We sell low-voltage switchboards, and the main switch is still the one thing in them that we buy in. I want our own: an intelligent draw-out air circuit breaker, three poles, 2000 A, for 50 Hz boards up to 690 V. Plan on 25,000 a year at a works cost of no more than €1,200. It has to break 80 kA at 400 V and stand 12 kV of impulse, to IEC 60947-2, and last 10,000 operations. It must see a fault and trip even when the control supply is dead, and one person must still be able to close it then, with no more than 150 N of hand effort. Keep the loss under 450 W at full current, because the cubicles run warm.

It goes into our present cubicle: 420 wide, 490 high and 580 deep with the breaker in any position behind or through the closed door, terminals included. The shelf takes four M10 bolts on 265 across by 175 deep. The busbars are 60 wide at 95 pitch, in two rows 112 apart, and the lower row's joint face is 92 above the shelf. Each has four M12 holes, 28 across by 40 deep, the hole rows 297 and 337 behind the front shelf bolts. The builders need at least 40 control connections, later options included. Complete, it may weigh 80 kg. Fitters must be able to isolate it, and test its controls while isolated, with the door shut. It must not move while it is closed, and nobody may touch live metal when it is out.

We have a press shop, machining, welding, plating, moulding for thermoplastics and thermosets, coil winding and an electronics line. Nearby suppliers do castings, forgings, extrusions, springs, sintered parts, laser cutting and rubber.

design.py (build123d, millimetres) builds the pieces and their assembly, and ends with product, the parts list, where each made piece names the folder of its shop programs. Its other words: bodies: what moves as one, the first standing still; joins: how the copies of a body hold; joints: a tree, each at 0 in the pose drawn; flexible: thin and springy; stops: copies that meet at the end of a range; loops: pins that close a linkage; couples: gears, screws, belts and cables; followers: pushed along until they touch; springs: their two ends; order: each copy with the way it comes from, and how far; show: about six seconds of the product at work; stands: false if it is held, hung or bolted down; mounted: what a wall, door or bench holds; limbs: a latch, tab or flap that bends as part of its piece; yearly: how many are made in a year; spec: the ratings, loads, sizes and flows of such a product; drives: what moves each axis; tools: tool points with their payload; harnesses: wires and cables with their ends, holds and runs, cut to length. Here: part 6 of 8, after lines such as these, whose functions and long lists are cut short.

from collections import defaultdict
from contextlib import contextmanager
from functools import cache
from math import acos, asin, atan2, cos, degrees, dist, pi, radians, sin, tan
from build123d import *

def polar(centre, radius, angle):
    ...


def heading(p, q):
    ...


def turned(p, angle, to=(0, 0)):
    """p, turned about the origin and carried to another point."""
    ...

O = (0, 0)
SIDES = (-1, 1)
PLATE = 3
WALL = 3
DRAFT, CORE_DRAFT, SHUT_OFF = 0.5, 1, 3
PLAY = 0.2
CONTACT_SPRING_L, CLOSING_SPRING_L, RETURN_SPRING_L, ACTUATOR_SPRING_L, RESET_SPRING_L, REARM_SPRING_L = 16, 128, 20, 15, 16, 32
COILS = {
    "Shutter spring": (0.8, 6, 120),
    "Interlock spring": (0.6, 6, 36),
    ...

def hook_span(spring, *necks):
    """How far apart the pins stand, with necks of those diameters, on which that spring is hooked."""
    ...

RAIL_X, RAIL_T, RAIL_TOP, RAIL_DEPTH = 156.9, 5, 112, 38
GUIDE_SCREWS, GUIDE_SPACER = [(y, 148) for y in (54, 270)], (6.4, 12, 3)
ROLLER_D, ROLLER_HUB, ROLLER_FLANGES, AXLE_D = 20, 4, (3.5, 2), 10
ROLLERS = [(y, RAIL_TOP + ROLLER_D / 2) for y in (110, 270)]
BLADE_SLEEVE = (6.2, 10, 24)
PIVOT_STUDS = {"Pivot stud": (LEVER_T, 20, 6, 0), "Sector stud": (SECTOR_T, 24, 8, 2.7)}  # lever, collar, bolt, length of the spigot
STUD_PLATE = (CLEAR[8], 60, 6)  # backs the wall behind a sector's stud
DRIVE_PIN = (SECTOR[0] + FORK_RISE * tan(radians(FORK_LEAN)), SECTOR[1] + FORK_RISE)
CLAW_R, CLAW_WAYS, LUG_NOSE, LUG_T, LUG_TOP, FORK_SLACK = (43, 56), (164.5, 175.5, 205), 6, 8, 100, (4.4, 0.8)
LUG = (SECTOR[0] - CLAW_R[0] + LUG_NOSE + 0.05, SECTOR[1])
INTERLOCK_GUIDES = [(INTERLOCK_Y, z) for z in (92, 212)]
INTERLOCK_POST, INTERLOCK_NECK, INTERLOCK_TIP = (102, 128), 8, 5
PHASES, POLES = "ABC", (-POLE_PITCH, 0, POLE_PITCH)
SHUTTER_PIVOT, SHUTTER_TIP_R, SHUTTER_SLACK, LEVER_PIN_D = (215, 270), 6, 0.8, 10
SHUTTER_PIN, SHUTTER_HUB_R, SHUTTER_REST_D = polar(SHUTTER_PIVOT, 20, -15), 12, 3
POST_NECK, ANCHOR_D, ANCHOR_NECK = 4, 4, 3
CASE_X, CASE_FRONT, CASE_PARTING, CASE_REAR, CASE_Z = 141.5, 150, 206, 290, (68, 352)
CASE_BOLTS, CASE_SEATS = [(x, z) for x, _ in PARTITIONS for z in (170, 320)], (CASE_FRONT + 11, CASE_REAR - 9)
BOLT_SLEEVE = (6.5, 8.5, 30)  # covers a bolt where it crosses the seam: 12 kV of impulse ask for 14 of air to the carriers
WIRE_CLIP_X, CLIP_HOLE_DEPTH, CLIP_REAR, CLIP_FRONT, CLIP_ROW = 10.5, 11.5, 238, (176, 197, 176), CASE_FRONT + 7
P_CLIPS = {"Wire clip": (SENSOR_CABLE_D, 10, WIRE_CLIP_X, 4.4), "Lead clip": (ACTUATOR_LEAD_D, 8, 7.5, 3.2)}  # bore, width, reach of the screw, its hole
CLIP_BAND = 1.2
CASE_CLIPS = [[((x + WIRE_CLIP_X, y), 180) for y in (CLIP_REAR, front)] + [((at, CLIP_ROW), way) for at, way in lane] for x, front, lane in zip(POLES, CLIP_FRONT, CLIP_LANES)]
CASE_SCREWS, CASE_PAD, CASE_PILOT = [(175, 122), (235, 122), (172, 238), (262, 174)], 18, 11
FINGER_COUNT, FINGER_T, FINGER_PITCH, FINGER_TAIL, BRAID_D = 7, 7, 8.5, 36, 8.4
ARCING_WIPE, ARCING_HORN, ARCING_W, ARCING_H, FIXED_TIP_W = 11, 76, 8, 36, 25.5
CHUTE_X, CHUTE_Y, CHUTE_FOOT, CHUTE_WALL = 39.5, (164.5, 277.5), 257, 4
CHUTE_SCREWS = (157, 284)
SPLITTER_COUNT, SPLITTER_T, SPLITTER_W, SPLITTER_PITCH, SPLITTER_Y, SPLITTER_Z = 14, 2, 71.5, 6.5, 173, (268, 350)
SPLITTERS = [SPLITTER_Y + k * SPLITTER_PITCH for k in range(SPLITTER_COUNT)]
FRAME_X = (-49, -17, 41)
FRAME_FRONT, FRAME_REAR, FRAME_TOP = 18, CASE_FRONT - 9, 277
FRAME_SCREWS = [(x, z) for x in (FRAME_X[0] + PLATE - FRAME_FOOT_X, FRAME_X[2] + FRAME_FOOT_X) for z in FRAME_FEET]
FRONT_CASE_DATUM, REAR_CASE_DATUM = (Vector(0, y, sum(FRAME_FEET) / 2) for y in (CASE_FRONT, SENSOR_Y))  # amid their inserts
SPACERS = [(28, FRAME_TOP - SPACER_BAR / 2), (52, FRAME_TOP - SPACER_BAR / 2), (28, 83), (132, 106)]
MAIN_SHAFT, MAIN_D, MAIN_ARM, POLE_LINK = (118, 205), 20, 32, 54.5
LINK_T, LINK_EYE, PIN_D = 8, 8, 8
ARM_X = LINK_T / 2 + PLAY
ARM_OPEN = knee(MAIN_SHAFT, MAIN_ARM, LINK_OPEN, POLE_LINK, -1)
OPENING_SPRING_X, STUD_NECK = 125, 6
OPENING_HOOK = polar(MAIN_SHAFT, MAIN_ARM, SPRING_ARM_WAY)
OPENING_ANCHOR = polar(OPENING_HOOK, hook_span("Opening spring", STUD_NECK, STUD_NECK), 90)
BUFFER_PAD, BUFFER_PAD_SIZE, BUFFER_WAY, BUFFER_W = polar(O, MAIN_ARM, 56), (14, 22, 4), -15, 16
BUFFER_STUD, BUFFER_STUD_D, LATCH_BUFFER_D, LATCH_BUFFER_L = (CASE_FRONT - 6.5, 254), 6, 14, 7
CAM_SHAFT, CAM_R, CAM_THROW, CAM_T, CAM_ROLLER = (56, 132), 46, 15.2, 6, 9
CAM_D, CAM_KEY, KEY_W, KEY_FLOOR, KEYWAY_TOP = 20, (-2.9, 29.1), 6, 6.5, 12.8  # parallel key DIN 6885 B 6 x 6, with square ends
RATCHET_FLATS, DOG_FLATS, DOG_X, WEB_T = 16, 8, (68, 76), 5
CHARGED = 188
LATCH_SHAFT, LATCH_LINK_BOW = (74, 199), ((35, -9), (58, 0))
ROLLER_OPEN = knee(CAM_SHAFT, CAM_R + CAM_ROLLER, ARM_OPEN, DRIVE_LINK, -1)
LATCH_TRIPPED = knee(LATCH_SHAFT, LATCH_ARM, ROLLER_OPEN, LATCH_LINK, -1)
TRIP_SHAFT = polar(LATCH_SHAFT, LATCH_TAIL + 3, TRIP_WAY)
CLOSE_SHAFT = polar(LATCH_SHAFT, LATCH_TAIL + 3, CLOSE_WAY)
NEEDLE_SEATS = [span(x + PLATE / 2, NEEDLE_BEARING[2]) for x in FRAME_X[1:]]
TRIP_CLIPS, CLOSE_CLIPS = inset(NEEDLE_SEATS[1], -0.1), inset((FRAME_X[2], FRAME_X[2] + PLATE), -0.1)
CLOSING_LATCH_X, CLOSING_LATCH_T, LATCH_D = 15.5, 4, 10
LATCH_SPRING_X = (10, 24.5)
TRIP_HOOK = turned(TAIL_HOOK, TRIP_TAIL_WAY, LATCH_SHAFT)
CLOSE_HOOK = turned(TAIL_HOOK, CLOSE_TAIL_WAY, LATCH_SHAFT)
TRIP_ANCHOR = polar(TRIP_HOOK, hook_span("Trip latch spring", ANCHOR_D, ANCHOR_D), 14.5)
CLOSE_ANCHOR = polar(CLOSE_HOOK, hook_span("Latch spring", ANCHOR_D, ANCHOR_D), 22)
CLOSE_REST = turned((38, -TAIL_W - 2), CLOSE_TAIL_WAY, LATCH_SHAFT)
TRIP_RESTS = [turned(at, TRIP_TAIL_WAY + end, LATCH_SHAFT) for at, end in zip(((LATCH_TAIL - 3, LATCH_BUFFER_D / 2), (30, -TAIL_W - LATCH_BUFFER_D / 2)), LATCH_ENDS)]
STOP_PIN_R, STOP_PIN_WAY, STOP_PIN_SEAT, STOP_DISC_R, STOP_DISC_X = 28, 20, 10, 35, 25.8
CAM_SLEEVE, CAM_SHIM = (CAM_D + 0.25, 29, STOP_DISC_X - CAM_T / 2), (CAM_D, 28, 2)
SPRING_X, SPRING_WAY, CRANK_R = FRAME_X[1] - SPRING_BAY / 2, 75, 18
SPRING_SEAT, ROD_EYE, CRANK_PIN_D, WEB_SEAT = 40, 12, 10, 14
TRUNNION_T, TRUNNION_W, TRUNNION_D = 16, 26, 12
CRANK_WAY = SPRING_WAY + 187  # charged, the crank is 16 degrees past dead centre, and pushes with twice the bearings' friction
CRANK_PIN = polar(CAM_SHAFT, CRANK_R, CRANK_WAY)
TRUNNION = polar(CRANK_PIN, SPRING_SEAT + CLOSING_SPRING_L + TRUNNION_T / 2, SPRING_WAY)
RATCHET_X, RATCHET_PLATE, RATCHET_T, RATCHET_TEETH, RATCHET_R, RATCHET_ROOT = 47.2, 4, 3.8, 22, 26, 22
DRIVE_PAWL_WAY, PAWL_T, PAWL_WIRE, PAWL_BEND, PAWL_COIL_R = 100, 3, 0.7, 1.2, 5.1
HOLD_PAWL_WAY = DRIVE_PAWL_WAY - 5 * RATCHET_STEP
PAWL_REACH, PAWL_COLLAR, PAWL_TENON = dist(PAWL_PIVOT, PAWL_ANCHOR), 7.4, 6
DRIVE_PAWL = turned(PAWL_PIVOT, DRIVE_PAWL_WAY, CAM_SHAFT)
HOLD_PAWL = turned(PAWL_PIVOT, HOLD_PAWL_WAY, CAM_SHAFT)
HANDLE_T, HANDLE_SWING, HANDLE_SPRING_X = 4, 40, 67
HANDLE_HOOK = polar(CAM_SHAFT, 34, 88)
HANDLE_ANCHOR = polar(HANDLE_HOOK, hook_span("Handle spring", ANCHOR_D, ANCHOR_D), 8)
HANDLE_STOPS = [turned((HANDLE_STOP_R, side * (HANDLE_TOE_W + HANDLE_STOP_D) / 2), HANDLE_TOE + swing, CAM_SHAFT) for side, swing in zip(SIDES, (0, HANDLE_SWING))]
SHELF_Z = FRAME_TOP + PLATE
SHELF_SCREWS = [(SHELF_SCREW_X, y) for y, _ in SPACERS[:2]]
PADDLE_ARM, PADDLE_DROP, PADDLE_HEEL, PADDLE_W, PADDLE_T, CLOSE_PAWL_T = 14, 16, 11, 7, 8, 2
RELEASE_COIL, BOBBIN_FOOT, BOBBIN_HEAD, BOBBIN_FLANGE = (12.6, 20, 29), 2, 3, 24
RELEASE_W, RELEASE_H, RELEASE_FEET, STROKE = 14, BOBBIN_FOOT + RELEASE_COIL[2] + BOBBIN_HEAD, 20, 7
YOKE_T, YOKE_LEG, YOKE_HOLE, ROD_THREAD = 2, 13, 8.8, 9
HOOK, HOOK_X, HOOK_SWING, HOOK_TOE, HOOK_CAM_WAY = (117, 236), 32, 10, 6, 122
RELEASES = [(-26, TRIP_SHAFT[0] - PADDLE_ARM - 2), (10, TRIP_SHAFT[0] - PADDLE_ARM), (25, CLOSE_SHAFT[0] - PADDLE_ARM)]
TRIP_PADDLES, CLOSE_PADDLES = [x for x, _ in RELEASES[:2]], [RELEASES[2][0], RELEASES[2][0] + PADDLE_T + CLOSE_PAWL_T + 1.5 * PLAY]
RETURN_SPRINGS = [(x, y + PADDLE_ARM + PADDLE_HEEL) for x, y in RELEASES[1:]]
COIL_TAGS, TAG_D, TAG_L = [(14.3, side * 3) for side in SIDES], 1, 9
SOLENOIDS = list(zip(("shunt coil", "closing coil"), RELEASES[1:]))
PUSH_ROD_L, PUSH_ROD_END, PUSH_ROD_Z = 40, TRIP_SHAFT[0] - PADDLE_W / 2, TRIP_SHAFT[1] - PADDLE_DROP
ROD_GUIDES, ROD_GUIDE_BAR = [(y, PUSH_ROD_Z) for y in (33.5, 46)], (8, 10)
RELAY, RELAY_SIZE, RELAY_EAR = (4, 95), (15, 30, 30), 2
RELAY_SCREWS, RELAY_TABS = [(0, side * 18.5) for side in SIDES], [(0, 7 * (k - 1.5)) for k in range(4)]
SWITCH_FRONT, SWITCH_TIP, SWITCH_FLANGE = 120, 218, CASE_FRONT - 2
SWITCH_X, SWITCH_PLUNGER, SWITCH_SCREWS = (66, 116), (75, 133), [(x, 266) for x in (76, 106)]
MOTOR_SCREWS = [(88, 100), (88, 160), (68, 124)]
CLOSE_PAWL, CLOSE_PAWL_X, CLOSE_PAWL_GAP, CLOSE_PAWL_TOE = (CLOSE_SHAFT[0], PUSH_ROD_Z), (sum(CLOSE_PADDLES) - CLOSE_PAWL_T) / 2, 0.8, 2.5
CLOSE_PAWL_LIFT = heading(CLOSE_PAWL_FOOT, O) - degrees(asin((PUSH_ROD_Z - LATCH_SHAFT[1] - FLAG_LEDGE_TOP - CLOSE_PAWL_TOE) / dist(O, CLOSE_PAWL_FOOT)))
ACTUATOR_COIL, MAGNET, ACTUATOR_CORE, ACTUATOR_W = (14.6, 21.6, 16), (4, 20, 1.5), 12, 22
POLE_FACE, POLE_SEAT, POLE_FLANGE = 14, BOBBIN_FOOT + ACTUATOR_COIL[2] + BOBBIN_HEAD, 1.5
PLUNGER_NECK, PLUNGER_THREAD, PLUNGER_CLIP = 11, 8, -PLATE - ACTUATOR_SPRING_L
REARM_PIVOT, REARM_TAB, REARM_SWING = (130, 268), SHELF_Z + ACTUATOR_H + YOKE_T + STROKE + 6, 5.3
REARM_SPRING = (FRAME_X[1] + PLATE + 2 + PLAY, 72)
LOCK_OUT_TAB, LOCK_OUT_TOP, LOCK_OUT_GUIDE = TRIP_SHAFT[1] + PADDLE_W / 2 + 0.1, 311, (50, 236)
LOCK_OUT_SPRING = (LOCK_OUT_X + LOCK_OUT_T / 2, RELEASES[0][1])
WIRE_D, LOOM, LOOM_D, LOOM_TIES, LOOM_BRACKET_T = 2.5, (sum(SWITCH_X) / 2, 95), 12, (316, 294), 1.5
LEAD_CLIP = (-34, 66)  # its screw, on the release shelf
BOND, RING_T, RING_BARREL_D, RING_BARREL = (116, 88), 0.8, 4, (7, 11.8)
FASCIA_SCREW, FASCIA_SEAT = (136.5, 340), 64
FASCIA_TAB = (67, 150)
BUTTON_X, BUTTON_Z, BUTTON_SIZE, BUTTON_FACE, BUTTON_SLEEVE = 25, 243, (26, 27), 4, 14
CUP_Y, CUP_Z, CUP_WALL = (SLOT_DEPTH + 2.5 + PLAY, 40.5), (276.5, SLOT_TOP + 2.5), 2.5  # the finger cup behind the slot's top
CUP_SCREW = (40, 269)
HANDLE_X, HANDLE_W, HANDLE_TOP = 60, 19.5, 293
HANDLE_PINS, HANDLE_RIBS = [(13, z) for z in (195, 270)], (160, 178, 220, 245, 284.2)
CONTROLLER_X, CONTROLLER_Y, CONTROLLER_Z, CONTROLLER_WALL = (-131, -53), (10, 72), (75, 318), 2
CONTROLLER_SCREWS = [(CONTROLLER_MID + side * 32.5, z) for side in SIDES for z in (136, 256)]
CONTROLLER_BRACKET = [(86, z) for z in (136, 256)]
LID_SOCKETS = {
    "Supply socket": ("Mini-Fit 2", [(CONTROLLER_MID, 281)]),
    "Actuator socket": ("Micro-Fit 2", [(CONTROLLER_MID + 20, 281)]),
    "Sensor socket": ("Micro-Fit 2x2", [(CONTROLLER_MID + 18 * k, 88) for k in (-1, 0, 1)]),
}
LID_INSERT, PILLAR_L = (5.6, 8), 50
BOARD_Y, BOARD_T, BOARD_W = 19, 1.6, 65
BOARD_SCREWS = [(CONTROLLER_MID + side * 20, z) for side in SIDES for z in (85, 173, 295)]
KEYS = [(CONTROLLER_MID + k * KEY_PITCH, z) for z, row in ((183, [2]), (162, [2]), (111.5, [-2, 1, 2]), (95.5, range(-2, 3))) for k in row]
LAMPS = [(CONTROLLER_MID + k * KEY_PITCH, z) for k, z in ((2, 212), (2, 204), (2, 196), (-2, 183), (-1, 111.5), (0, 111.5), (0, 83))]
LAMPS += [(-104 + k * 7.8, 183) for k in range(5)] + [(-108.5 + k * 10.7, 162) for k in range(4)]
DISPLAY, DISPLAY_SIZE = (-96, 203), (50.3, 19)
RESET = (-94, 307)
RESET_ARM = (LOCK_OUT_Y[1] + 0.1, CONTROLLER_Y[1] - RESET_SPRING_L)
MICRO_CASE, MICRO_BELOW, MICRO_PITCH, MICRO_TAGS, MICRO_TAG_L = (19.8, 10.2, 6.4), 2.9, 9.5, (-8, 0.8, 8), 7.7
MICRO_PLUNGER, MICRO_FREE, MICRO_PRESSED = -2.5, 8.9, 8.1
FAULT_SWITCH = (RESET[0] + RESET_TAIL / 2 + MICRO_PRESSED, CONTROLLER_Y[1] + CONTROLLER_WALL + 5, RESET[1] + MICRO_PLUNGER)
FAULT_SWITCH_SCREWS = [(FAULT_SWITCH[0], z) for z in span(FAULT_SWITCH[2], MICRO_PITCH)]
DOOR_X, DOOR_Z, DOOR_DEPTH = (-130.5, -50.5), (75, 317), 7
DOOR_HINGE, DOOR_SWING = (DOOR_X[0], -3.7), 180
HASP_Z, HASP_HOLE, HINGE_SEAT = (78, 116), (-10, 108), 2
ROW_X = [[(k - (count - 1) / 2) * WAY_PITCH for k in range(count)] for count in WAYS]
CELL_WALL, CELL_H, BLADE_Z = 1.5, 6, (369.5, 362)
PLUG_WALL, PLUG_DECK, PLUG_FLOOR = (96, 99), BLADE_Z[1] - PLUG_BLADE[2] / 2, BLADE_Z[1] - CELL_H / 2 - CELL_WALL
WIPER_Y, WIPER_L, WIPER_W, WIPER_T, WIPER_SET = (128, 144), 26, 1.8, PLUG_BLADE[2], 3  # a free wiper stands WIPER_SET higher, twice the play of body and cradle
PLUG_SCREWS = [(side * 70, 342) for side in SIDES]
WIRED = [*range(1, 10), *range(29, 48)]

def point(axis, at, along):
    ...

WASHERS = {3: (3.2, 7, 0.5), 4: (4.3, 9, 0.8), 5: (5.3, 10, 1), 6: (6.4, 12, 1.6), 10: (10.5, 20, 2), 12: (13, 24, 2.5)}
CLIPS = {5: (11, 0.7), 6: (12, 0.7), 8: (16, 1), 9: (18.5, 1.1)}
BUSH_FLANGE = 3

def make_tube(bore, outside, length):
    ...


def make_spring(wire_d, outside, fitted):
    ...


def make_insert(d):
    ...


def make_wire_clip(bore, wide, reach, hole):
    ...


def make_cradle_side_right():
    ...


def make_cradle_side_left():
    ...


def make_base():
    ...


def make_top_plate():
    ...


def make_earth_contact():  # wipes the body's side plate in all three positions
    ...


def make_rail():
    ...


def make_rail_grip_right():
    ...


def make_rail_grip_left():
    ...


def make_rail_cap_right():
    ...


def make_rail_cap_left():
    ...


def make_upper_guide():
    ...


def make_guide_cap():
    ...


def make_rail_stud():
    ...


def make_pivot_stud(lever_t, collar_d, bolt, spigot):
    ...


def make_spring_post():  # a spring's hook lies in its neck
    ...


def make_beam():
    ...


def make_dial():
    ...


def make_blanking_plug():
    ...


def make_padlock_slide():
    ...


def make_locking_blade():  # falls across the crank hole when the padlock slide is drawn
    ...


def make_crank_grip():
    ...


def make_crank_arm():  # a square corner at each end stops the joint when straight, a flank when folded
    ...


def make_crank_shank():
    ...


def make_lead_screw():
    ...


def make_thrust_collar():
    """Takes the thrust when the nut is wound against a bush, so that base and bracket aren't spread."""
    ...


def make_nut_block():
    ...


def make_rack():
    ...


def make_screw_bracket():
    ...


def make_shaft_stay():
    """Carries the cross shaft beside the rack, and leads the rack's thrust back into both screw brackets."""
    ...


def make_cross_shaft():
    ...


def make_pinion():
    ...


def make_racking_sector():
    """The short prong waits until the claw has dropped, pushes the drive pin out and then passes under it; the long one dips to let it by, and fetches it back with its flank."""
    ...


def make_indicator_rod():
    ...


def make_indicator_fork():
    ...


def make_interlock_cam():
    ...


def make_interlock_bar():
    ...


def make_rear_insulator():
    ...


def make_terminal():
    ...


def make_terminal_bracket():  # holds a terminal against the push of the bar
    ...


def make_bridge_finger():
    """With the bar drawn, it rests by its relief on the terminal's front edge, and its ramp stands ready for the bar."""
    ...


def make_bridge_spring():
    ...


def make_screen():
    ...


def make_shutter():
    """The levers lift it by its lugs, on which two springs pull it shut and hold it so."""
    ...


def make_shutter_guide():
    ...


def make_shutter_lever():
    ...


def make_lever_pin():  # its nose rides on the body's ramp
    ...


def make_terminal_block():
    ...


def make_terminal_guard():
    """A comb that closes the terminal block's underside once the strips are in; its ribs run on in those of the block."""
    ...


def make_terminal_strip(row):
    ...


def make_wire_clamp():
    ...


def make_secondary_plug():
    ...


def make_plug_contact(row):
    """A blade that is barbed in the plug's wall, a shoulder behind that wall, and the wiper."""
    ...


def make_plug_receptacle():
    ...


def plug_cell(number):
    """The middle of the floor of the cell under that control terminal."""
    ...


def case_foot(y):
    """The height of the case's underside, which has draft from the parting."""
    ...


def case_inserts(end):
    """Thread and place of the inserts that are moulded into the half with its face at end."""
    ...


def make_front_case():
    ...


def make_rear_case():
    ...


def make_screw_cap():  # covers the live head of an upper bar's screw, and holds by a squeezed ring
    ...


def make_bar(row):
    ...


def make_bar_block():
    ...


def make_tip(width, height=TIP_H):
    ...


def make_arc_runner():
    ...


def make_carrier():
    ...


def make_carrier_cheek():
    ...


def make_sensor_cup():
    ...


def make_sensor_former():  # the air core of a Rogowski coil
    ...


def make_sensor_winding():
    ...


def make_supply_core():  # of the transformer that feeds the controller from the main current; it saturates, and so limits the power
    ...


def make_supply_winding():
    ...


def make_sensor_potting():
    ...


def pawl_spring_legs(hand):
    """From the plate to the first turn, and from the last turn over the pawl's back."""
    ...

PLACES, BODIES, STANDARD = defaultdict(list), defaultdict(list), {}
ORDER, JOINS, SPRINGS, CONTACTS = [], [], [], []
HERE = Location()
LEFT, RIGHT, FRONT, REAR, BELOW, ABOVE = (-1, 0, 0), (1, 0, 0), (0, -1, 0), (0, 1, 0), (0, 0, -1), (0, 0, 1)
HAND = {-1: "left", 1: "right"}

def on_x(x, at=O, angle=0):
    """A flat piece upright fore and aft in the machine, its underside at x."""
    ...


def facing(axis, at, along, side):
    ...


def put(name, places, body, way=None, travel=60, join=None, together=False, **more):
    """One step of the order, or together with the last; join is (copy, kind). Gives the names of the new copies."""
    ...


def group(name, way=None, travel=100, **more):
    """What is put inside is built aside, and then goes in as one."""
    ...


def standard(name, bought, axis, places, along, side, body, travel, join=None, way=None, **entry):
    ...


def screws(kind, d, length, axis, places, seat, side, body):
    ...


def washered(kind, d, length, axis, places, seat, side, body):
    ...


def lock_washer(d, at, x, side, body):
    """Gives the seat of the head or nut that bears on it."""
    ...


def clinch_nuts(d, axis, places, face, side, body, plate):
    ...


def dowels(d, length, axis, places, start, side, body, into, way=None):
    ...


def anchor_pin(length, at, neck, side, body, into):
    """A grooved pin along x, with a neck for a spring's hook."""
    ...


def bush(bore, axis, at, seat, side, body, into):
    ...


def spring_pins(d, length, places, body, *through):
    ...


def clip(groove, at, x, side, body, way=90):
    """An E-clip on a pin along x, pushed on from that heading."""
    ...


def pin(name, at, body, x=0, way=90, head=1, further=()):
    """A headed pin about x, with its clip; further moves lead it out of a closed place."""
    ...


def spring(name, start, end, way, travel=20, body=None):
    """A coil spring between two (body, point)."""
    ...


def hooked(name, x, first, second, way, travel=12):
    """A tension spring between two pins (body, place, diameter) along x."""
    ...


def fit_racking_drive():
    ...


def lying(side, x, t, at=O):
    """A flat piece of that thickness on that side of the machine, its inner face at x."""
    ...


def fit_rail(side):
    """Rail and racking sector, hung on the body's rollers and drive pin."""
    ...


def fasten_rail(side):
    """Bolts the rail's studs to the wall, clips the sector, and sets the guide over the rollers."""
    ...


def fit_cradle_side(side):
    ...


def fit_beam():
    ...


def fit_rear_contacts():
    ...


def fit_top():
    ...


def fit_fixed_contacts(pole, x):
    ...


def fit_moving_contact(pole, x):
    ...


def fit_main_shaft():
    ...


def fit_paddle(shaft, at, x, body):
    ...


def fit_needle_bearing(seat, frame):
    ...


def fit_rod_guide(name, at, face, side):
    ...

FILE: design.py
def fit_mechanism():
    outer, middle, right = FRAME_X
    web, face = middle - BUSH_FLANGE - PLAY, right + PLATE
    put("Inner frame", Pos(middle, 0, 0), "body")
    studs = put("Latch buffer stud", [on_x(middle + PLATE, at) for at in TRIP_RESTS], "body", RIGHT, 10, ("Inner frame-1", "stake"))
    for stud, at in zip(studs, TRIP_RESTS):
        put("Latch buffer", on_x(-LATCH_BUFFER_L / 2, at), "body", RIGHT, 10, (stud, "press"))
    bush(20, "x", CAM_SHAFT, middle, -1, "body", "Inner frame-1")
    fit_needle_bearing(NEEDLE_SEATS[0], "Inner frame-1")
    put("Rearming stud", on_x(middle + PLATE, REARM_PIVOT), "body", RIGHT, 10, ("Inner frame-1", "press"))
    with group("crankshaft", LEFT, 110):
        put("Cam shaft", on_x(0, CAM_SHAFT), "cam shaft")
        put("Crank web", on_x(web - WEB_T, CAM_SHAFT, CRANK_WAY), "cam shaft", LEFT, 10, ("Cam shaft-1", "weld"))
        put("Crank pin", facing("x", CRANK_PIN, web - WEB_T, -1), "cam shaft", LEFT, 10, ("Crank web-1", "weld"))
    put("Cam shim", on_x(-CAM_T / 2 - CAM_SHIM[2], CAM_SHAFT), "cam shaft", RIGHT, 90)
    put("Parallel key", on_x(CAM_KEY[0], CAM_SHAFT), "cam shaft", REAR, 10)  # the hubs shut it in
    put("Latch shaft", on_x(middle + PLATE, LATCH_SHAFT), "body", RIGHT, 10)
    put("Contact flag", on_x(0, LATCH_SHAFT), "contact flag", RIGHT, 90)
    with group("linkage", RIGHT, 90):
        put("Trip latch", on_x(-LINK_T / 2, LATCH_SHAFT), "trip latch")
        anchor_pin(16, TRIP_HOOK, LATCH_SPRING_X[0], 1, "trip latch", "Trip latch-1")
        put("Cam roller", on_x(-LINK_T / 2, ROLLER_OPEN), "drive link", REAR)  # turns on the knee pin
        for side in SIDES:
            put("Latch link", on_x(side * (ARM_X + PLATE / 2) - PLATE / 2, LATCH_TRIPPED, heading(LATCH_TRIPPED, ROLLER_OPEN)), "latch link", (side, 0, 0), 20)
            put("Drive link", on_x(side * (ARM_X + PLAY + 1.5 * PLATE) - PLATE / 2, ARM_OPEN, heading(ARM_OPEN, ROLLER_OPEN)), "drive link", (side, 0, 0), 20)
        pin("Link pin", LATCH_TRIPPED, "latch link", way=200)
        pin("Knee pin", ROLLER_OPEN, "drive link", way=-60)
        put("Closing cam", on_x(-CAM_T / 2, CAM_SHAFT), "cam shaft", FRONT)
    put("Latch sleeve", on_x(ARM_X, LATCH_SHAFT), "body", RIGHT, 50)
    with group("closing latch", RIGHT, 40):
        put("Closing latch", on_x(CLOSING_LATCH_X, LATCH_SHAFT), "closing latch")
        anchor_pin(12, CLOSE_HOOK, LATCH_SPRING_X[1], 1, "closing latch", "Closing latch-1")
    with group("stop disc", RIGHT, 70):
        put("Stop disc", on_x(STOP_DISC_X, CAM_SHAFT), "cam shaft")
        put("Cam sleeve", on_x(CAM_T / 2, CAM_SHAFT), "cam shaft", LEFT, 10, ("Stop disc-1", "weld"))  # on a keyed mandrel
        put("Stop pin", facing("x", polar(CAM_SHAFT, STOP_PIN_R, STOP_PIN_WAY - CHARGED), STOP_DISC_X, -1), "cam shaft", LEFT, 10, ("Stop disc-1", "weld"))  # plug weld
    put("Charge flag", on_x(0, LATCH_SHAFT), "charge flag", RIGHT, 40)
    with group("trip shaft", RIGHT, 30):
        put("Trip shaft", on_x(0, TRIP_SHAFT), "trip shaft")
        fit_paddle("Trip shaft-1", TRIP_SHAFT, RELEASES[1][0], "trip shaft")
        clip(8, TRIP_SHAFT, TRIP_CLIPS[0], -1, "trip shaft")
    fit_paddle("Trip shaft-1", TRIP_SHAFT, RELEASES[0][0], "trip shaft")
    with group("close shaft", RIGHT, 30):
        put("Close shaft", on_x(0, CLOSE_SHAFT), "close shaft")
        for x in CLOSE_PADDLES:
            fit_paddle("Close shaft-1", CLOSE_SHAFT, x, "close shaft")
        put("Close pawl", on_x(CLOSE_PAWL_X, CLOSE_PAWL, -CLOSE_PAWL_LIFT), "close pawl", BELOW, 15)
        spring_pins(3, 18, [on_x(sum(CLOSE_PADDLES) / 2, CLOSE_PAWL)], "close shaft", "Paddle-3", "Paddle-4")
        clip(8, CLOSE_SHAFT, CLOSE_CLIPS[0], -1, "close shaft")
    put("Frame spacer", [on_x(middle + PLATE, at) for at in SPACERS], "body", RIGHT)
    with group("right frame", RIGHT, 60):
        frame, = put("Outer frame right", Pos(right, 0, 0), "body")
        put("Handle stop", [on_x(face, at) for at in HANDLE_STOPS], "body", RIGHT, 10, (frame, "stake"))
        put("Pawl stud", facing("x", HOLD_PAWL, face, 1), "body", RIGHT, 10, (frame, "stake"))
        put("Pawl stud", facing("x", HOOK, right, -1), "body", LEFT, 10, (frame, "stake"))
        bush(20, "x", CAM_SHAFT, face, 1, "body", frame)
        fit_needle_bearing(NEEDLE_SEATS[1], frame)
        fit_rod_guide("Close rod guide", ROD_GUIDES[1], right, -1)
        screws("ISO7045", 4, 5, "x", [BOND], fit_bond(face, 1), 1, "body")
        anchor_pin(30, HANDLE_ANCHOR, HANDLE_SPRING_X, 1, "body", frame)
        anchor_pin(40, TRIP_ANCHOR, LATCH_SPRING_X[0], -1, "body", frame)
        anchor_pin(25, CLOSE_ANCHOR, LATCH_SPRING_X[1], -1, "body", frame)
        fit_pawl("Blocking hook", "blocking hook", "body", HOOK, -HOOK_SWING, right, -1)
    screws("ISO7380", 5, 12, "x", SPACERS, face, 1, "body")
    put("Finger cup", HERE, "body", RIGHT, 20)
    screws("ISO7045", 4, 6, "x", [CUP_SCREW], face + CUP_WALL, 1, "body")
    hooked("Trip latch spring", LATCH_SPRING_X[0], ("body", TRIP_ANCHOR, ANCHOR_D), ("trip latch", TRIP_HOOK, ANCHOR_D), (0, *polar(O, 1, 104.5)), 3)
    hooked("Latch spring", LATCH_SPRING_X[1], ("body", CLOSE_ANCHOR, ANCHOR_D), ("closing latch", CLOSE_HOOK, ANCHOR_D), RIGHT, 3)
    spring_pins(4, 60, [on_x((middle + face) / 2, CLOSE_REST)], "body", frame, "Inner frame-1")  # the closing latch rests on it
    for body, at, (_, x) in (("trip shaft", TRIP_SHAFT, TRIP_CLIPS), ("close shaft", CLOSE_SHAFT, CLOSE_CLIPS)):
        clip(8, at, x, 1, body, -90)
    with group("closing spring", LEFT, 30):
        along = (0, *polar(O, 1, SPRING_WAY))
        lie = lambda at: Plane((SPRING_X, *at), x_dir=RIGHT, z_dir=along).location
        put("Spring rod", lie(CRANK_PIN), "spring rod")
        spring("Closing spring", ("spring rod", (SPRING_X, *polar(CRANK_PIN, SPRING_SEAT, SPRING_WAY))), ("trunnion", (SPRING_X, *polar(TRUNNION, -TRUNNION_T / 2, SPRING_WAY))), along, 160, "body")
        put("Trunnion", lie(TRUNNION) * Rot(0, 90, 0), "trunnion", along, 30)
    clip(8, CRANK_PIN, web - WEB_T - ROD_EYE - 3 * PLAY, -1, "cam shaft", -90)
    screws("ISO7380", 5, 12, "x", SPACERS[:1], middle, -1, "body")
    put("Tube spacer", [on_x(outer + PLATE, at) for at in SPACERS[1:]], "body", LEFT)
    with group("left frame", LEFT, 60):
        put("Outer frame left", Pos(outer + PLATE, 0, 0), "body")
        fit_rod_guide("Open rod guide", ROD_GUIDES[0], outer + PLATE, 1)
        put("Lock-out bar", HERE, "lock-out bar", RIGHT, 40)
        put("Interlock guide", facing("x", LOCK_OUT_GUIDE, outer + PLATE, 1), "body", RIGHT, 10)
        washered("ISO7045", 4, 8, "x", [LOCK_OUT_GUIDE], outer + PLATE + 4, 1, "body")
    screws("ISO7380", 5, 45, "x", SPACERS[1:], outer, -1, "body")
    fit_interlock()
    put("Drive ratchet", on_x(RATCHET_X, CAM_SHAFT), "cam shaft", RIGHT, 40)
    put("Ratchet", on_x(RATCHET_X + RATCHET_T, CAM_SHAFT), "cam shaft", RIGHT, 40)
    fit_pawl("Pawl", "holding pawl", "body", HOLD_PAWL, HOLD_PAWL_WAY, face, 1)
    with group("handle", RIGHT, 40):
        inside = HANDLE_X - HANDLE_T / 2
        put("Handle lever", on_x(inside), "handle")
        put("Pawl stud", facing("x", DRIVE_PAWL, inside, -1), "handle", LEFT, 10, ("Handle lever-1", "stake"))
        put("Handle hub", facing("x", CAM_SHAFT, inside, -1), "handle", LEFT, 10, ("Handle lever-1", "weld"))  # fillet round its flange; runs greased
        anchor_pin(12, HANDLE_HOOK, HANDLE_SPRING_X, 1, "handle", "Handle lever-1")
        put("Handle grip", HERE, "handle", FRONT)
        spring_pins(3, 18, [on_x(HANDLE_X, at) for at in HANDLE_PINS], "handle", "Handle grip-1", "Handle lever-1")
        fit_pawl("Pawl", "drive pawl", "handle", DRIVE_PAWL, DRIVE_PAWL_WAY, inside, -1)
    hooked("Handle spring", HANDLE_SPRING_X, ("body", HANDLE_ANCHOR, ANCHOR_D), ("handle", HANDLE_HOOK, ANCHOR_D), RIGHT)
    for body, (y, z), (x, _) in (("trip shaft", TRIP_SHAFT, RELEASES[1]), ("close shaft", CLOSE_SHAFT, RELEASES[2])):
        seat = z + PADDLE_W / 2
        spring("Return spring", (body, (x, y + PADDLE_HEEL, seat)), ("body", (x, y + PADDLE_HEEL, seat + RETURN_SPRING_L)), ABOVE)
    fit_releases()


def fit_coil(kind, name, place, coil):
    with group(name, ABOVE, 20):
        bobbin, = put(f"{kind} bobbin", place, "body")
        put("Coil blade" if kind == "Release" else "Coil tag", [place * Pos(*tag, BOBBIN_FOOT + coil[2]) for tag in COIL_TAGS], "body", ABOVE, 5, (bobbin, "press"))
        winding, = put(f"{kind} winding", place * Pos(0, 0, BOBBIN_FOOT), "body", join=(bobbin, "glue"), in_place="wound")  # varnished, with its ends soldered to the tags
        if kind == "Release":
            put("Release wrap", place * Pos(0, 0, BOBBIN_FOOT), "body", join=(winding, "glue"), in_place="wound")


def fit_yoke(kind, x, y):
    put(f"{kind} yoke", Pos(x, y, SHELF_Z), "body", ABOVE, 45)
    washered("ISO7045", 3, 5, "z", [(x, y + side * RELEASE_FEET) for side in SIDES], SHELF_Z + YOKE_T, 1, "body")


def fit_solenoid(name, x, y):
    place = Pos(x, y, SHELF_Z)
    put("Release core", place, "body", ABOVE, 10, ("Release shelf-1", "press"))
    fit_coil("Release", name, place, RELEASE_COIL)
    spring("Return spring", ("body", (x, y, SHELF_Z + 2)), (name, (x, y, SHELF_Z + 2 + RETURN_SPRING_L)), ABOVE, 40)
    with group(f"{name} plunger", ABOVE, 70):
        put("Release plunger", place, name)
        put("Release rod", place, name, BELOW, 12)  # screwed in until it just clears the paddle, with thread lock
    fit_yoke("Release", x, y)


def fit_actuator(name, x, y):
    place = Pos(x, y, SHELF_Z)
    put("Actuator plunger", place, name, ABOVE, 30)
    spring("Actuator spring", ("body", (x, y, FRAME_TOP)), (name, (x, y, SHELF_Z + PLUNGER_CLIP)), BELOW, 25)
    put("E-clip 8", place * Pos(0, 0, PLUNGER_CLIP - CLIPS[8][1]), name, LEFT, 12)
    fit_coil("Actuator", name, place * Rot(0, 0, 180), ACTUATOR_COIL)
    with group("pole and magnet", ABOVE, 20):
        pole, = put("Actuator pole", place, "body")
        put("Actuator magnet", place * Pos(0, 0, POLE_SEAT + POLE_FLANGE), "body", ABOVE, 10, (pole, "glue"))
    fit_yoke("Actuator", x, y)


def lead_clip_seat():
    return Pos(*LEAD_CLIP, SHELF_Z) * Pos(-P_CLIPS["Lead clip"][2], 0, 0)


def fit_releases():
    with group("releases", ABOVE, 50):
        put("Release shelf", Pos(0, 0, FRAME_TOP), "body")
        spring_pins(3, 12, [Pos(*at, SHELF_Z - 6) for at in RETURN_SPRINGS], "body", "Release shelf-1")  # guide the return springs
        screws("ISO7045", 4, 5, "z", [REARM_SPRING], SHELF_Z, 1, "body")  # its head centres the rearming spring
        for name, at in SOLENOIDS:
            fit_solenoid(name, *at)
        fit_actuator("trip actuator", *RELEASES[0])
        put("Lead clip", lead_clip_seat(), "body", ABOVE, 10)
        screws("ISO7045", 3, 6, "z", [LEAD_CLIP], SHELF_Z + 2 * CLIP_BAND, 1, "body")
        put("Anti-pump relay", Pos(*RELAY, SHELF_Z), "body", ABOVE)
        screws("ISO7045", 3, 5, "z", [turned(at, 0, RELAY) for at in RELAY_SCREWS], SHELF_Z + RELAY_EAR, 1, "body")
    screws("ISO7045", 4, 10, "z", SHELF_SCREWS, SHELF_Z, 1, "body")
    spring("Reset spring", ("body", (*LOCK_OUT_SPRING, SHELF_Z)), ("lock-out bar", (*LOCK_OUT_SPRING, SHELF_Z + RESET_SPRING_L)), LEFT, 10)


def fit_rearming_lever():
    """Its foot stands behind the main shaft, so it goes on once the mechanism is on the case."""
    put("Rearming lever", HERE, "rearming lever", path=[[6, 0, 0], [0, 0, 160]], turn={"at": [0, *REARM_PIVOT], "axis": list(RIGHT), "angle": 4})
    clip(6, REARM_PIVOT, FRAME_X[1] + 2 * PLATE + 1.5 * PLAY, 1, "body")
    # not magnetic; screwed in until the lever's foot stands its slack off the cam, with thread lock
    standard("Rearming screw", "ISO7045 M3x30", "z", RELEASES[:1], REARM_TAB, 1, "trip actuator", 31, material="stainless steel 304", finish="stainless steel")
    spring("Rearming spring", ("body", (*REARM_SPRING, SHELF_Z)), ("rearming lever", (*REARM_SPRING, SHELF_Z + REARM_SPRING_L)), LEFT, 15)


def fit_interlock():
    face, (y, z) = FRAME_X[0], INTERLOCK_POST
    put("Spring post", facing("x", INTERLOCK_POST, face, -1), "body", LEFT, 5, ("Outer frame left-1", "press"))
    put("Interlock bar", HERE, "interlock bar", LEFT, 35)
    put("Interlock guide", [facing("x", at, face, -1) for at in INTERLOCK_GUIDES], "body", LEFT, 10)
    washered("ISO7045", 4, 8, "x", INTERLOCK_GUIDES, face - 4, -1, "body")
    hooked("Interlock spring", face - 7.5, ("body", INTERLOCK_POST, POST_NECK), ("interlock bar", (y, z + hook_span("Interlock spring", POST_NECK)), 0), REAR)


def fit_bond(face, side):
    """One end of the wire that earths the mechanism; gives the seat of the head or nut that clamps it."""
    put("Ring terminal", facing("x", BOND, face, side) * Rot(0, 0, 90 * side), "body", (side, 0, 0), 10)
    return lock_washer(4, BOND, face + side * RING_T, side, "body")


def fit_pawl(name, pawl, body, at, way, face, side):
    place = on_x(face, at, way) * Rot(90 - 90 * side, 0, 0)
    copy, = put(f"Pawl spring {HAND[side]}", place, body, (side, 0, 0), 20)
    fixed, free = pawl_spring_legs(side)
    tips = [tuple((place * Pos(p)).position) for p in (fixed[0], free[-1])]
    SPRINGS.append({"copy": copy, "from": [body, tips[0]], "to": [pawl, tips[1]]})
    put(name, on_x(face + side * (PAWL_COLLAR + (PAWL_T + PLAY) / 2) - PAWL_T / 2, at, way), pawl, (side, 0, 0), 20)
    clip(5, at, face + side * (PAWL_COLLAR + PAWL_T + PLAY), side, body, way)


def fit_controller():
    board = "Controller board-1"
    on_board = lambda places: [facing("y", at, BOARD_Y, -1) for at in places]
    with group("controller", path=[[0, 0, 6], [0, -100, 0]]):
        put("Controller case", HERE, "body")
        bosses = CONTROLLER_Y[1] - PILLAR_L
        put("Lid insert", [facing("y", at, bosses, -1) for at in CONTROLLER_SCREWS], "body", REAR, 10, ("Controller case-1", "press"))
        with group("board", REAR, 80):
            put("Controller board", facing("y", O, BOARD_Y + BOARD_T, -1), "body")
            for name, places in (("Display", [DISPLAY]), ("Key", KEYS), ("Lamp", LAMPS)):
                put(name, on_board(places), "body", FRONT, 20, (board, "solder"))
        screws("TAPPING", 2.9, 8, "y", BOARD_SCREWS, BOARD_Y + BOARD_T, 1, "body")
        put("Lid pillar", [facing("y", at, bosses, 1) for at in CONTROLLER_SCREWS], "body", REAR, 8)
        put("Reset button", Pos(point("y", RESET, 0)), "reset button", REAR, 80)
        spring("Reset spring", ("reset button", point("y", RESET, RESET_ARM[1])), ("body", point("y", RESET, CONTROLLER_Y[1])), REAR, 40)
        with group("controller lid", REAR, 60):
            put("Controller lid", HERE, "body")
            for name, (_, places) in LID_SOCKETS.items():
                put(name, [facing("y", at, CONTROLLER_Y[1], 1) for at in places], "body", FRONT, 15, ("Controller lid-1", "snap"))
        on_lid = Plane(FAULT_SWITCH, x_dir=BELOW, z_dir=REAR).location
        put("Fault switch", on_lid, "body", RIGHT, 20)
        put("Fault switch tags", on_lid, "body", together=True)
        put("Fault switch plunger", on_lid * Pos(0, MICRO_PRESSED - MICRO_FREE), "fault switch", together=True)
        screws("TAPPING", 2.2, 13, "y", FAULT_SWITCH_SCREWS, FAULT_SWITCH[1] + MICRO_CASE[2], 1, "body")
        with group("controller bracket", REAR, 60):
            bracket, = put("Controller bracket", HERE, "body")
            clinch_nuts(4, "x", CONTROLLER_BRACKET, 2 - CASE_X, 1, "body", bracket)
        screws("ISO7045", 4, 10, "y", CONTROLLER_SCREWS, CONTROLLER_Y[1] + CONTROLLER_WALL + 2, 1, "body")
    screws("ISO7045", 4, 8, "x", CONTROLLER_BRACKET, -CASE_X - PLATE, -1, "body")


def fit_body_side(side):
    outside, inward, outward = side * (CASE_X + PLATE), (-side, 0, 0), (side, 0, 0)
    with group(f"{HAND[side]} side", outward, 30):
        plate, = put(f"Body side {HAND[side]}", HERE, "body")
        welded, staked = (plate, "weld"), (plate, "stake")  # the lug is welded by fillets, the ramp by spots
        put("Roller axle", [facing("x", at, outside, side) for at in ROLLERS], "body", outward, 10, staked)
        put("Drive pin", facing("x", DRIVE_PIN, outside, side), "body", outward, 10, staked)
        put("Holding lug", lying(side, CASE_X + PLATE, LUG_T, LUG), "body", outward, 10, welded)
        put("Shutter ramp", on_x(outside - PLATE * (side < 0), (SHUTTER_PIN[0], SHUTTER_PIN[1] - LEVER_PIN_D / 2)), "body", outward, 10, welded)
        put("Spring stud", facing("x", OPENING_ANCHOR, side * CASE_X, -side), "body", inward, 10, staked)
        put("Buffer", lying(side, CASE_X - BUFFER_W, BUFFER_W, MAIN_SHAFT), "body", inward, 20)
        put("Buffer stud", facing("x", BUFFER_STUD, side * CASE_X, -side), "body", inward, 25, (plate, "press"))
        bush(16, "x", MAIN_SHAFT, side * CASE_X, -side, "body", plate)
        put("Roller", [facing("x", at, side * RAIL_X, side) for at in ROLLERS], "body", outward, 20)  # they turn on their axles
        standard("Circlip", "shaft circlip DIN 471 10 x 1, groove 9.6 x 1.1", "x", ROLLERS, side * (RAIL_X + ROLLER_HUB + 0.15), side, "body", 10, material="spring steel", finish="blackened spring steel", grams=0.43, flexible=True)
        if side > 0:
            screws("ISO7045", 4, 10, "x", [BOND], outside, side, "body")  # the earth stud, tight in a tapped hole
    screws("ISO7380", 6, 12, "x", CASE_SCREWS, outside, side, "body")
    if side > 0:
        standard("Nut M4", "ISO4032 M4", "x", [BOND], fit_bond(CASE_X, -1), -1, "body", 10)
    hooked("Opening spring", side * OPENING_SPRING_X, ("body", OPENING_ANCHOR, STUD_NECK), ("main shaft", OPENING_HOOK, STUD_NECK), FRONT, 10)


def fit_fascia():
    with group("fascia", FRONT, 160):
        put("Fascia", HERE, "body")
        put("Rating plate", facing("y", O, 0, -1), "body", FRONT, 10, ("Fascia-1", "glue"))
        for side, name in zip(SIDES, ("Open button", "Close button")):
            with group(name.lower(), REAR, 30):
                button, = put(name, Pos(side * BUTTON_X, 0, BUTTON_Z), name.lower())
                dowels(4, PUSH_ROD_L, "y", [(side * BUTTON_X, PUSH_ROD_Z)], PUSH_ROD_END, -1, name.lower(), button, REAR)
        seat = ROD_GUIDES[1][0] - ROD_GUIDE_BAR[0] / 2
        spring("Return spring", ("close button", (BUTTON_X, seat - RETURN_SPRING_L, PUSH_ROD_Z)), ("body", (BUTTON_X, seat, PUSH_ROD_Z)), REAR, 35)
        put("Controller door", HERE, "door", FRONT, 20)
        for z, side in zip(DOOR_Z, SIDES):
            spring_pins(HINGE_SEAT, 8, [facing("z", DOOR_HINGE, z - side, side)], "body", "Fascia-1")
    screws("ISO7045", 5, 10, "y", [(side * FASCIA_SCREW[0], FASCIA_SCREW[1]) for side in SIDES], FASCIA_SEAT - 4, -1, "body")
    for side in SIDES:
        screws("ISO7045", 4, 6, "x", [FASCIA_TAB], side * (CASE_X + PLATE), side, "body")


def fit_case(name, datum, end):
    for k, (d, place) in enumerate(case_inserts(end)):
        put("Insert" if d == 6 else "Chute insert", place, "body", join=(f"{name}-1", "overmould"), together=k > 0)
    put(name, Pos(datum), "body", REAR, 20)


def case_clip_seat(at, way):
    """A P-clip on the case's sloping underside, whose band lies on that heading from its screw."""
    slope = DRAFT if at[1] > CASE_PARTING else -DRAFT
    return Pos(*at, case_foot(at[1])) * Rot(slope + 180, 0, 0) * Rot(0, 0, 180 - way) * Pos(-WIRE_CLIP_X, 0, 0)

def fit_body():
    fit_case("Rear case", REAR_CASE_DATUM, CASE_REAR)
    for pole, x in zip(PHASES, POLES):
        fit_fixed_contacts(pole, x)
        fit_moving_contact(pole, x)
    put("Bolt sleeve", [facing("y", at, CASE_PARTING + BOLT_SLEEVE[2] / 2 + 2 * PLAY, -1) for at in CASE_BOLTS], "body", FRONT, 20)
    with group("front case", FRONT, 100):
        fit_case("Front case", FRONT_CASE_DATUM, CASE_FRONT)
    washered("ISO4762", 6, 130, "y", CASE_BOLTS, CASE_SEATS[0], -1, "body")
    standard("Washer M6", "ISO7089 M6", "y", CASE_BOLTS, CASE_SEATS[1], 1, "body", 14)
    standard("Nut M6", "ISO4032 M6", "y", CASE_BOLTS, CASE_SEATS[1] + WASHERS[6][2], 1, "body", 14)
    clips = [clip for pole in CASE_CLIPS for clip in pole]
    put("Wire clip", [case_clip_seat(*clip) for clip in clips], "body", BELOW, 10)
    put("Tapping screw 4.2x13", [facing("z", at, case_foot(at[1]) - 2 * CLIP_BAND, -1) for at, _ in clips], "body", BELOW, 14)
    fit_main_shaft()
    with group("mechanism", FRONT, 60):
        fit_mechanism()
    screws("ISO4762", 6, 12, "y", FRAME_SCREWS, CASE_FRONT - PLATE, -1, "body")
    pin("Knee pin", ARM_OPEN, "main shaft", way=-30, further=[[0, -12, -20], [0, 0, -100]])
    fit_rearming_lever()
    with group("auxiliary switch", ABOVE, 40):
        put("Auxiliary switch", HERE, "body")
        put("Switch plunger", Pos(*SWITCH_PLUNGER, SWITCH_TIP), "switch plunger", together=True)
    put("Loom bracket", HERE, "body", ABOVE, 40)
    screws("TAPPING", 4.8, 13, "y", SWITCH_SCREWS, SWITCH_FLANGE - LOOM_BRACKET_T, -1, "body")
    put("Motor case", HERE, "body", RIGHT, 30)
    put("Motor output", on_x(0, CAM_SHAFT), "cam shaft", together=True)
    for side in SIDES:
        fit_body_side(side)
    washered("ISO7045", 5, 12, "x", MOTOR_SCREWS, CASE_X + PLATE, 1, "body")  # in wide holes: they hold the motor where its socket has centred it on the cam shaft
    fit_controller()
    with group("secondary plug", ABOVE, 40):
        put("Secondary plug", HERE, "body")
        for name, row, z in zip(("Upper plug contact", "Lower plug contact"), ROW_X, BLADE_Z):
            put(name, [Pos(x, PLUG_WALL[1], z + WIPER_T / 2) for x in row], "body", REAR, 65, ("Secondary plug-1", "press"))
    screws("TAPPING", 4.8, 13, "y", PLUG_SCREWS, CASE_FRONT - WALL, -1, "body")
    for number in WIRED:  # sprung on the blades, and crimped to their wires
        blade = f"{'Upper' if number % 2 else 'Lower'} plug contact-{(number + 1) // 2}"
        put("Plug receptacle", Pos(plug_cell(number)), "body", FRONT, 20, (blade, "press"), together=number > 1)
    for pole, x in zip(PHASES, POLES):
        with group(f"arc chute {pole}", ABOVE, 110):
            put("Chute body", Pos(x, 0, 0), "body")
            put("Splitter", [Pos(x, y, 0) * Rot(0, 0, 180 * k) * facing("y", O, SPLITTER_T / 2, -1) for k, y in enumerate(SPLITTERS)], "body", ABOVE, 100)
            put("Chute baffle", Pos(x, 0, SPLITTER_Z[1]), "body", ABOVE, 20)
            put("Chute lid", Pos(x, 0, 0), "body", ABOVE, 20)
    screws("ISO7045", 5, 20, "z", [(x, y) for x in POLES for y in CHUTE_SCREWS], CASE_Z[1] + CHUTE_WALL + 8, 1, "body")
    fit_fascia()


fit_racking_drive()
fit_cradle_side(-1)
# The body really goes in last: it is set on the drawn-out rails and racked in, which turns the forks upright
with group("breaker body", path=[[30, 0, 0], [0, 0, 400]]):
    fit_body()
    fit_rail(-1)
    fit_rail(1)
fit_cradle_side(1)
fasten_rail(-1)
fasten_rail(1)
fit_beam()
fit_rear_contacts()
fit_top()

if __name__ == "__main__":
    assembly = Compound(children=[
        *[place * make_base() for place in PLACES["Base"]],  # Base
        *[place * make_cradle_side_left() for place in PLACES["Cradle side left"]],  # Cradle side left
        *[place * make_cradle_side_right() for place in PLACES["Cradle side right"]],  # Cradle side right
        *[place * make_top_plate() for place in PLACES["Top plate"]],  # Top plate
        *[place * make_earth_contact() for place in PLACES["Earth contact"]],  # Earth contact
        *[place * make_rail() for place in PLACES["Rail"]],  # Rail
        *[place * make_rail_grip_left() for place in PLACES["Rail grip left"]],  # Rail grip left
        *[place * make_rail_grip_right() for place in PLACES["Rail grip right"]],  # Rail grip right
        *[place * make_rail_cap_left() for place in PLACES["Rail cap left"]],  # Rail cap left
        *[place * make_rail_cap_right() for place in PLACES["Rail cap right"]],  # Rail cap right
        *[place * make_rail_stud() for place in PLACES["Rail stud"]],  # Rail stud
        *[place * make_upper_guide() for place in PLACES["Upper guide"]],  # Upper guide
        *[place * make_guide_cap() for place in PLACES["Guide cap"]],  # Guide cap
        *[place * make_tube(*GUIDE_SPACER) for place in PLACES["Guide spacer"]],  # Guide spacer
        *[place * make_pivot_stud(*PIVOT_STUDS["Pivot stud"]) for place in PLACES["Pivot stud"]],  # Pivot stud
        *[place * make_pivot_stud(*PIVOT_STUDS["Sector stud"]) for place in PLACES["Sector stud"]],  # Sector stud
        *[place * make_tube(*STUD_PLATE) for place in PLACES["Stud plate"]],  # Stud plate
        *[place * make_spring_post() for place in PLACES["Spring post"]],  # Spring post
        *[place * make_beam() for place in PLACES["Beam"]],  # Beam
        *[place * make_dial() for place in PLACES["Dial"]],  # Dial
        *[place * make_blanking_plug() for place in PLACES["Blanking plug"]],  # Blanking plug
        *[place * make_padlock_slide() for place in PLACES["Padlock slide"]],  # Padlock slide
        *[place * make_locking_blade() for place in PLACES["Locking blade"]],  # Locking blade
        *[place * make_tube(*BLADE_SLEEVE) for place in PLACES["Blade sleeve"]],  # Blade sleeve
        *[place * make_crank_grip() for place in PLACES["Crank grip"]],  # Crank grip
        *[place * make_crank_arm() for place in PLACES["Crank arm"]],  # Crank arm
        *[place * make_crank_shank() for place in PLACES["Crank shank"]],  # Crank shank
        *[place * make_lead_screw() for place in PLACES["Lead screw"]],  # Lead screw
        *[place * make_thrust_collar() for place in PLACES["Thrust collar"]],  # Thrust collar
        *[place * make_nut_block() for place in PLACES["Nut block"]],  # Nut block
        *[place * make_rack() for place in PLACES["Rack"]],  # Rack
        *[place * make_screw_bracket() for place in PLACES["Screw bracket"]],  # Screw bracket
        *[place * make_shaft_stay() for place in PLACES["Shaft stay"]],  # Shaft stay
        *[place * make_cross_shaft() for place in PLACES["Cross shaft"]],  # Cross shaft
        *[place * make_pinion() for place in PLACES["Pinion"]],  # Pinion
        *[place * make_racking_sector() for place in PLACES["Racking sector"]],  # Racking sector
        *[place * make_indicator_rod() for place in PLACES["Indicator rod"]],  # Indicator rod
        *[place * make_indicator_fork() for place in PLACES["Indicator fork"]],  # Indicator fork
        *[place * make_interlock_cam() for place in PLACES["Interlock cam"]],  # Interlock cam
        *[place * make_interlock_bar() for place in PLACES["Interlock bar"]],  # Interlock bar
        *[place * make_shutter_guide() for place in PLACES["Interlock guide"]],  # Interlock guide
        *[place * make_spring(*COILS["Interlock spring"]) for place in PLACES["Interlock spring"]],  # Interlock spring
        *[place * make_rear_insulator() for place in PLACES["Rear insulator"]],  # Rear insulator
        *[place * make_terminal() for place in PLACES["Terminal"]],  # Terminal
        *[place * make_terminal_bracket() for place in PLACES["Terminal bracket"]],  # Terminal bracket
        *[place * make_bridge_finger() for place in PLACES["Bridge finger"]],  # Bridge finger
        *[place * make_bridge_spring() for place in PLACES["Bridge spring"]],  # Bridge spring
        *[place * make_screen() for place in PLACES["Screen"]],  # Screen
        *[place * make_shutter() for place in PLACES["Shutter"]],  # Shutter
        *[place * make_shutter_guide() for place in PLACES["Shutter guide"]],  # Shutter guide
        *[place * make_shutter_lever() for place in PLACES["Shutter lever"]],  # Shutter lever
        *[place * make_lever_pin() for place in PLACES["Lever pin"]],  # Lever pin
        *[place * make_spring(*COILS["Shutter spring"]) for place in PLACES["Shutter spring"]],  # Shutter spring
        *[place * make_terminal_block() for place in PLACES["Terminal block"]],  # Terminal block
        *[place * make_terminal_guard() for place in PLACES["Terminal guard"]],  # Terminal guard
        *[place * make_terminal_strip(0) for place in PLACES["Front terminal strip"]],  # Front terminal strip
        *[place * make_terminal_strip(1) for place in PLACES["Rear terminal strip"]],  # Rear terminal strip
        *[place * make_wire_clamp() for place in PLACES["Wire clamp"]],  # Wire clamp
        *[place * make_secondary_plug() for place in PLACES["Secondary plug"]],  # Secondary plug
        *[place * make_plug_contact(0) for place in PLACES["Upper plug contact"]],  # Upper plug contact
        *[place * make_plug_contact(1) for place in PLACES["Lower plug contact"]],  # Lower plug contact
        *[place * make_plug_receptacle() for place in PLACES["Plug receptacle"]],  # Plug receptacle
        *[place * make_rear_case() for place in PLACES["Rear case"]],  # Rear case
        *[place * make_front_case() for place in PLACES["Front case"]],  # Front case
        *[place * make_insert(6) for place in PLACES["Insert"]],  # Insert
        *[place * make_insert(5) for place in PLACES["Chute insert"]],  # Chute insert
        *[place * make_screw_cap() for place in PLACES["Screw cap"]],  # Screw cap
        *[place * make_tube(*BOLT_SLEEVE) for place in PLACES["Bolt sleeve"]],  # Bolt sleeve
        *[place * make_wire_clip(*P_CLIPS["Wire clip"]) for place in PLACES["Wire clip"]],  # Wire clip
        *[place * make_wire_clip(*P_CLIPS["Lead clip"]) for place in PLACES["Lead clip"]],  # Lead clip
        *[place * make_bar(0) for place in PLACES["Lower bar"]],  # Lower bar
        *[place * make_bar(1) for place in PLACES["Upper bar"]],  # Upper bar
        *[place * make_bar_block() for place in PLACES["Bar block"]],  # Bar block
        *[place * make_tip(FIXED_TIP_W) for place in PLACES["Fixed tip"]],  # Fixed tip
        *[place * make_tip(FINGER_T) for place in PLACES["Moving tip"]],  # Moving tip
        *[place * make_tip(ARCING_W, ARCING_H) for place in PLACES["Fixed arcing tip"]],  # Fixed arcing tip
        *[place * make_tip(FINGER_T) for place in PLACES["Arcing tip"]],  # Arcing tip
        *[place * make_arc_runner() for place in PLACES["Arc runner"]],  # Arc runner
        *[place * make_sensor_cup() for place in PLACES["Sensor cup"]],  # Sensor cup
        *[place * make_sensor_former() for place in PLACES["Sensor former"]],  # Sensor former
        *[place * make_sensor_winding() for place in PLACES["Sensor winding"]],  # Sensor winding
        *[place * make_supply_core() for place in PLACES["Supply core"]],  # Supply core
        *[place * make_supply_winding() for place in PLACES["Supply winding"]],  # Supply winding
        *[place * make_sensor_potting() for place in PLACES["Sensor potting"]],  # Sensor potting
        *[place * make_carrier() for place in PLACES["Carrier"]],  # Carrier
        *[place * make_carrier_cheek() for place in PLACES["Carrier cheek"]],  # Carrier cheek
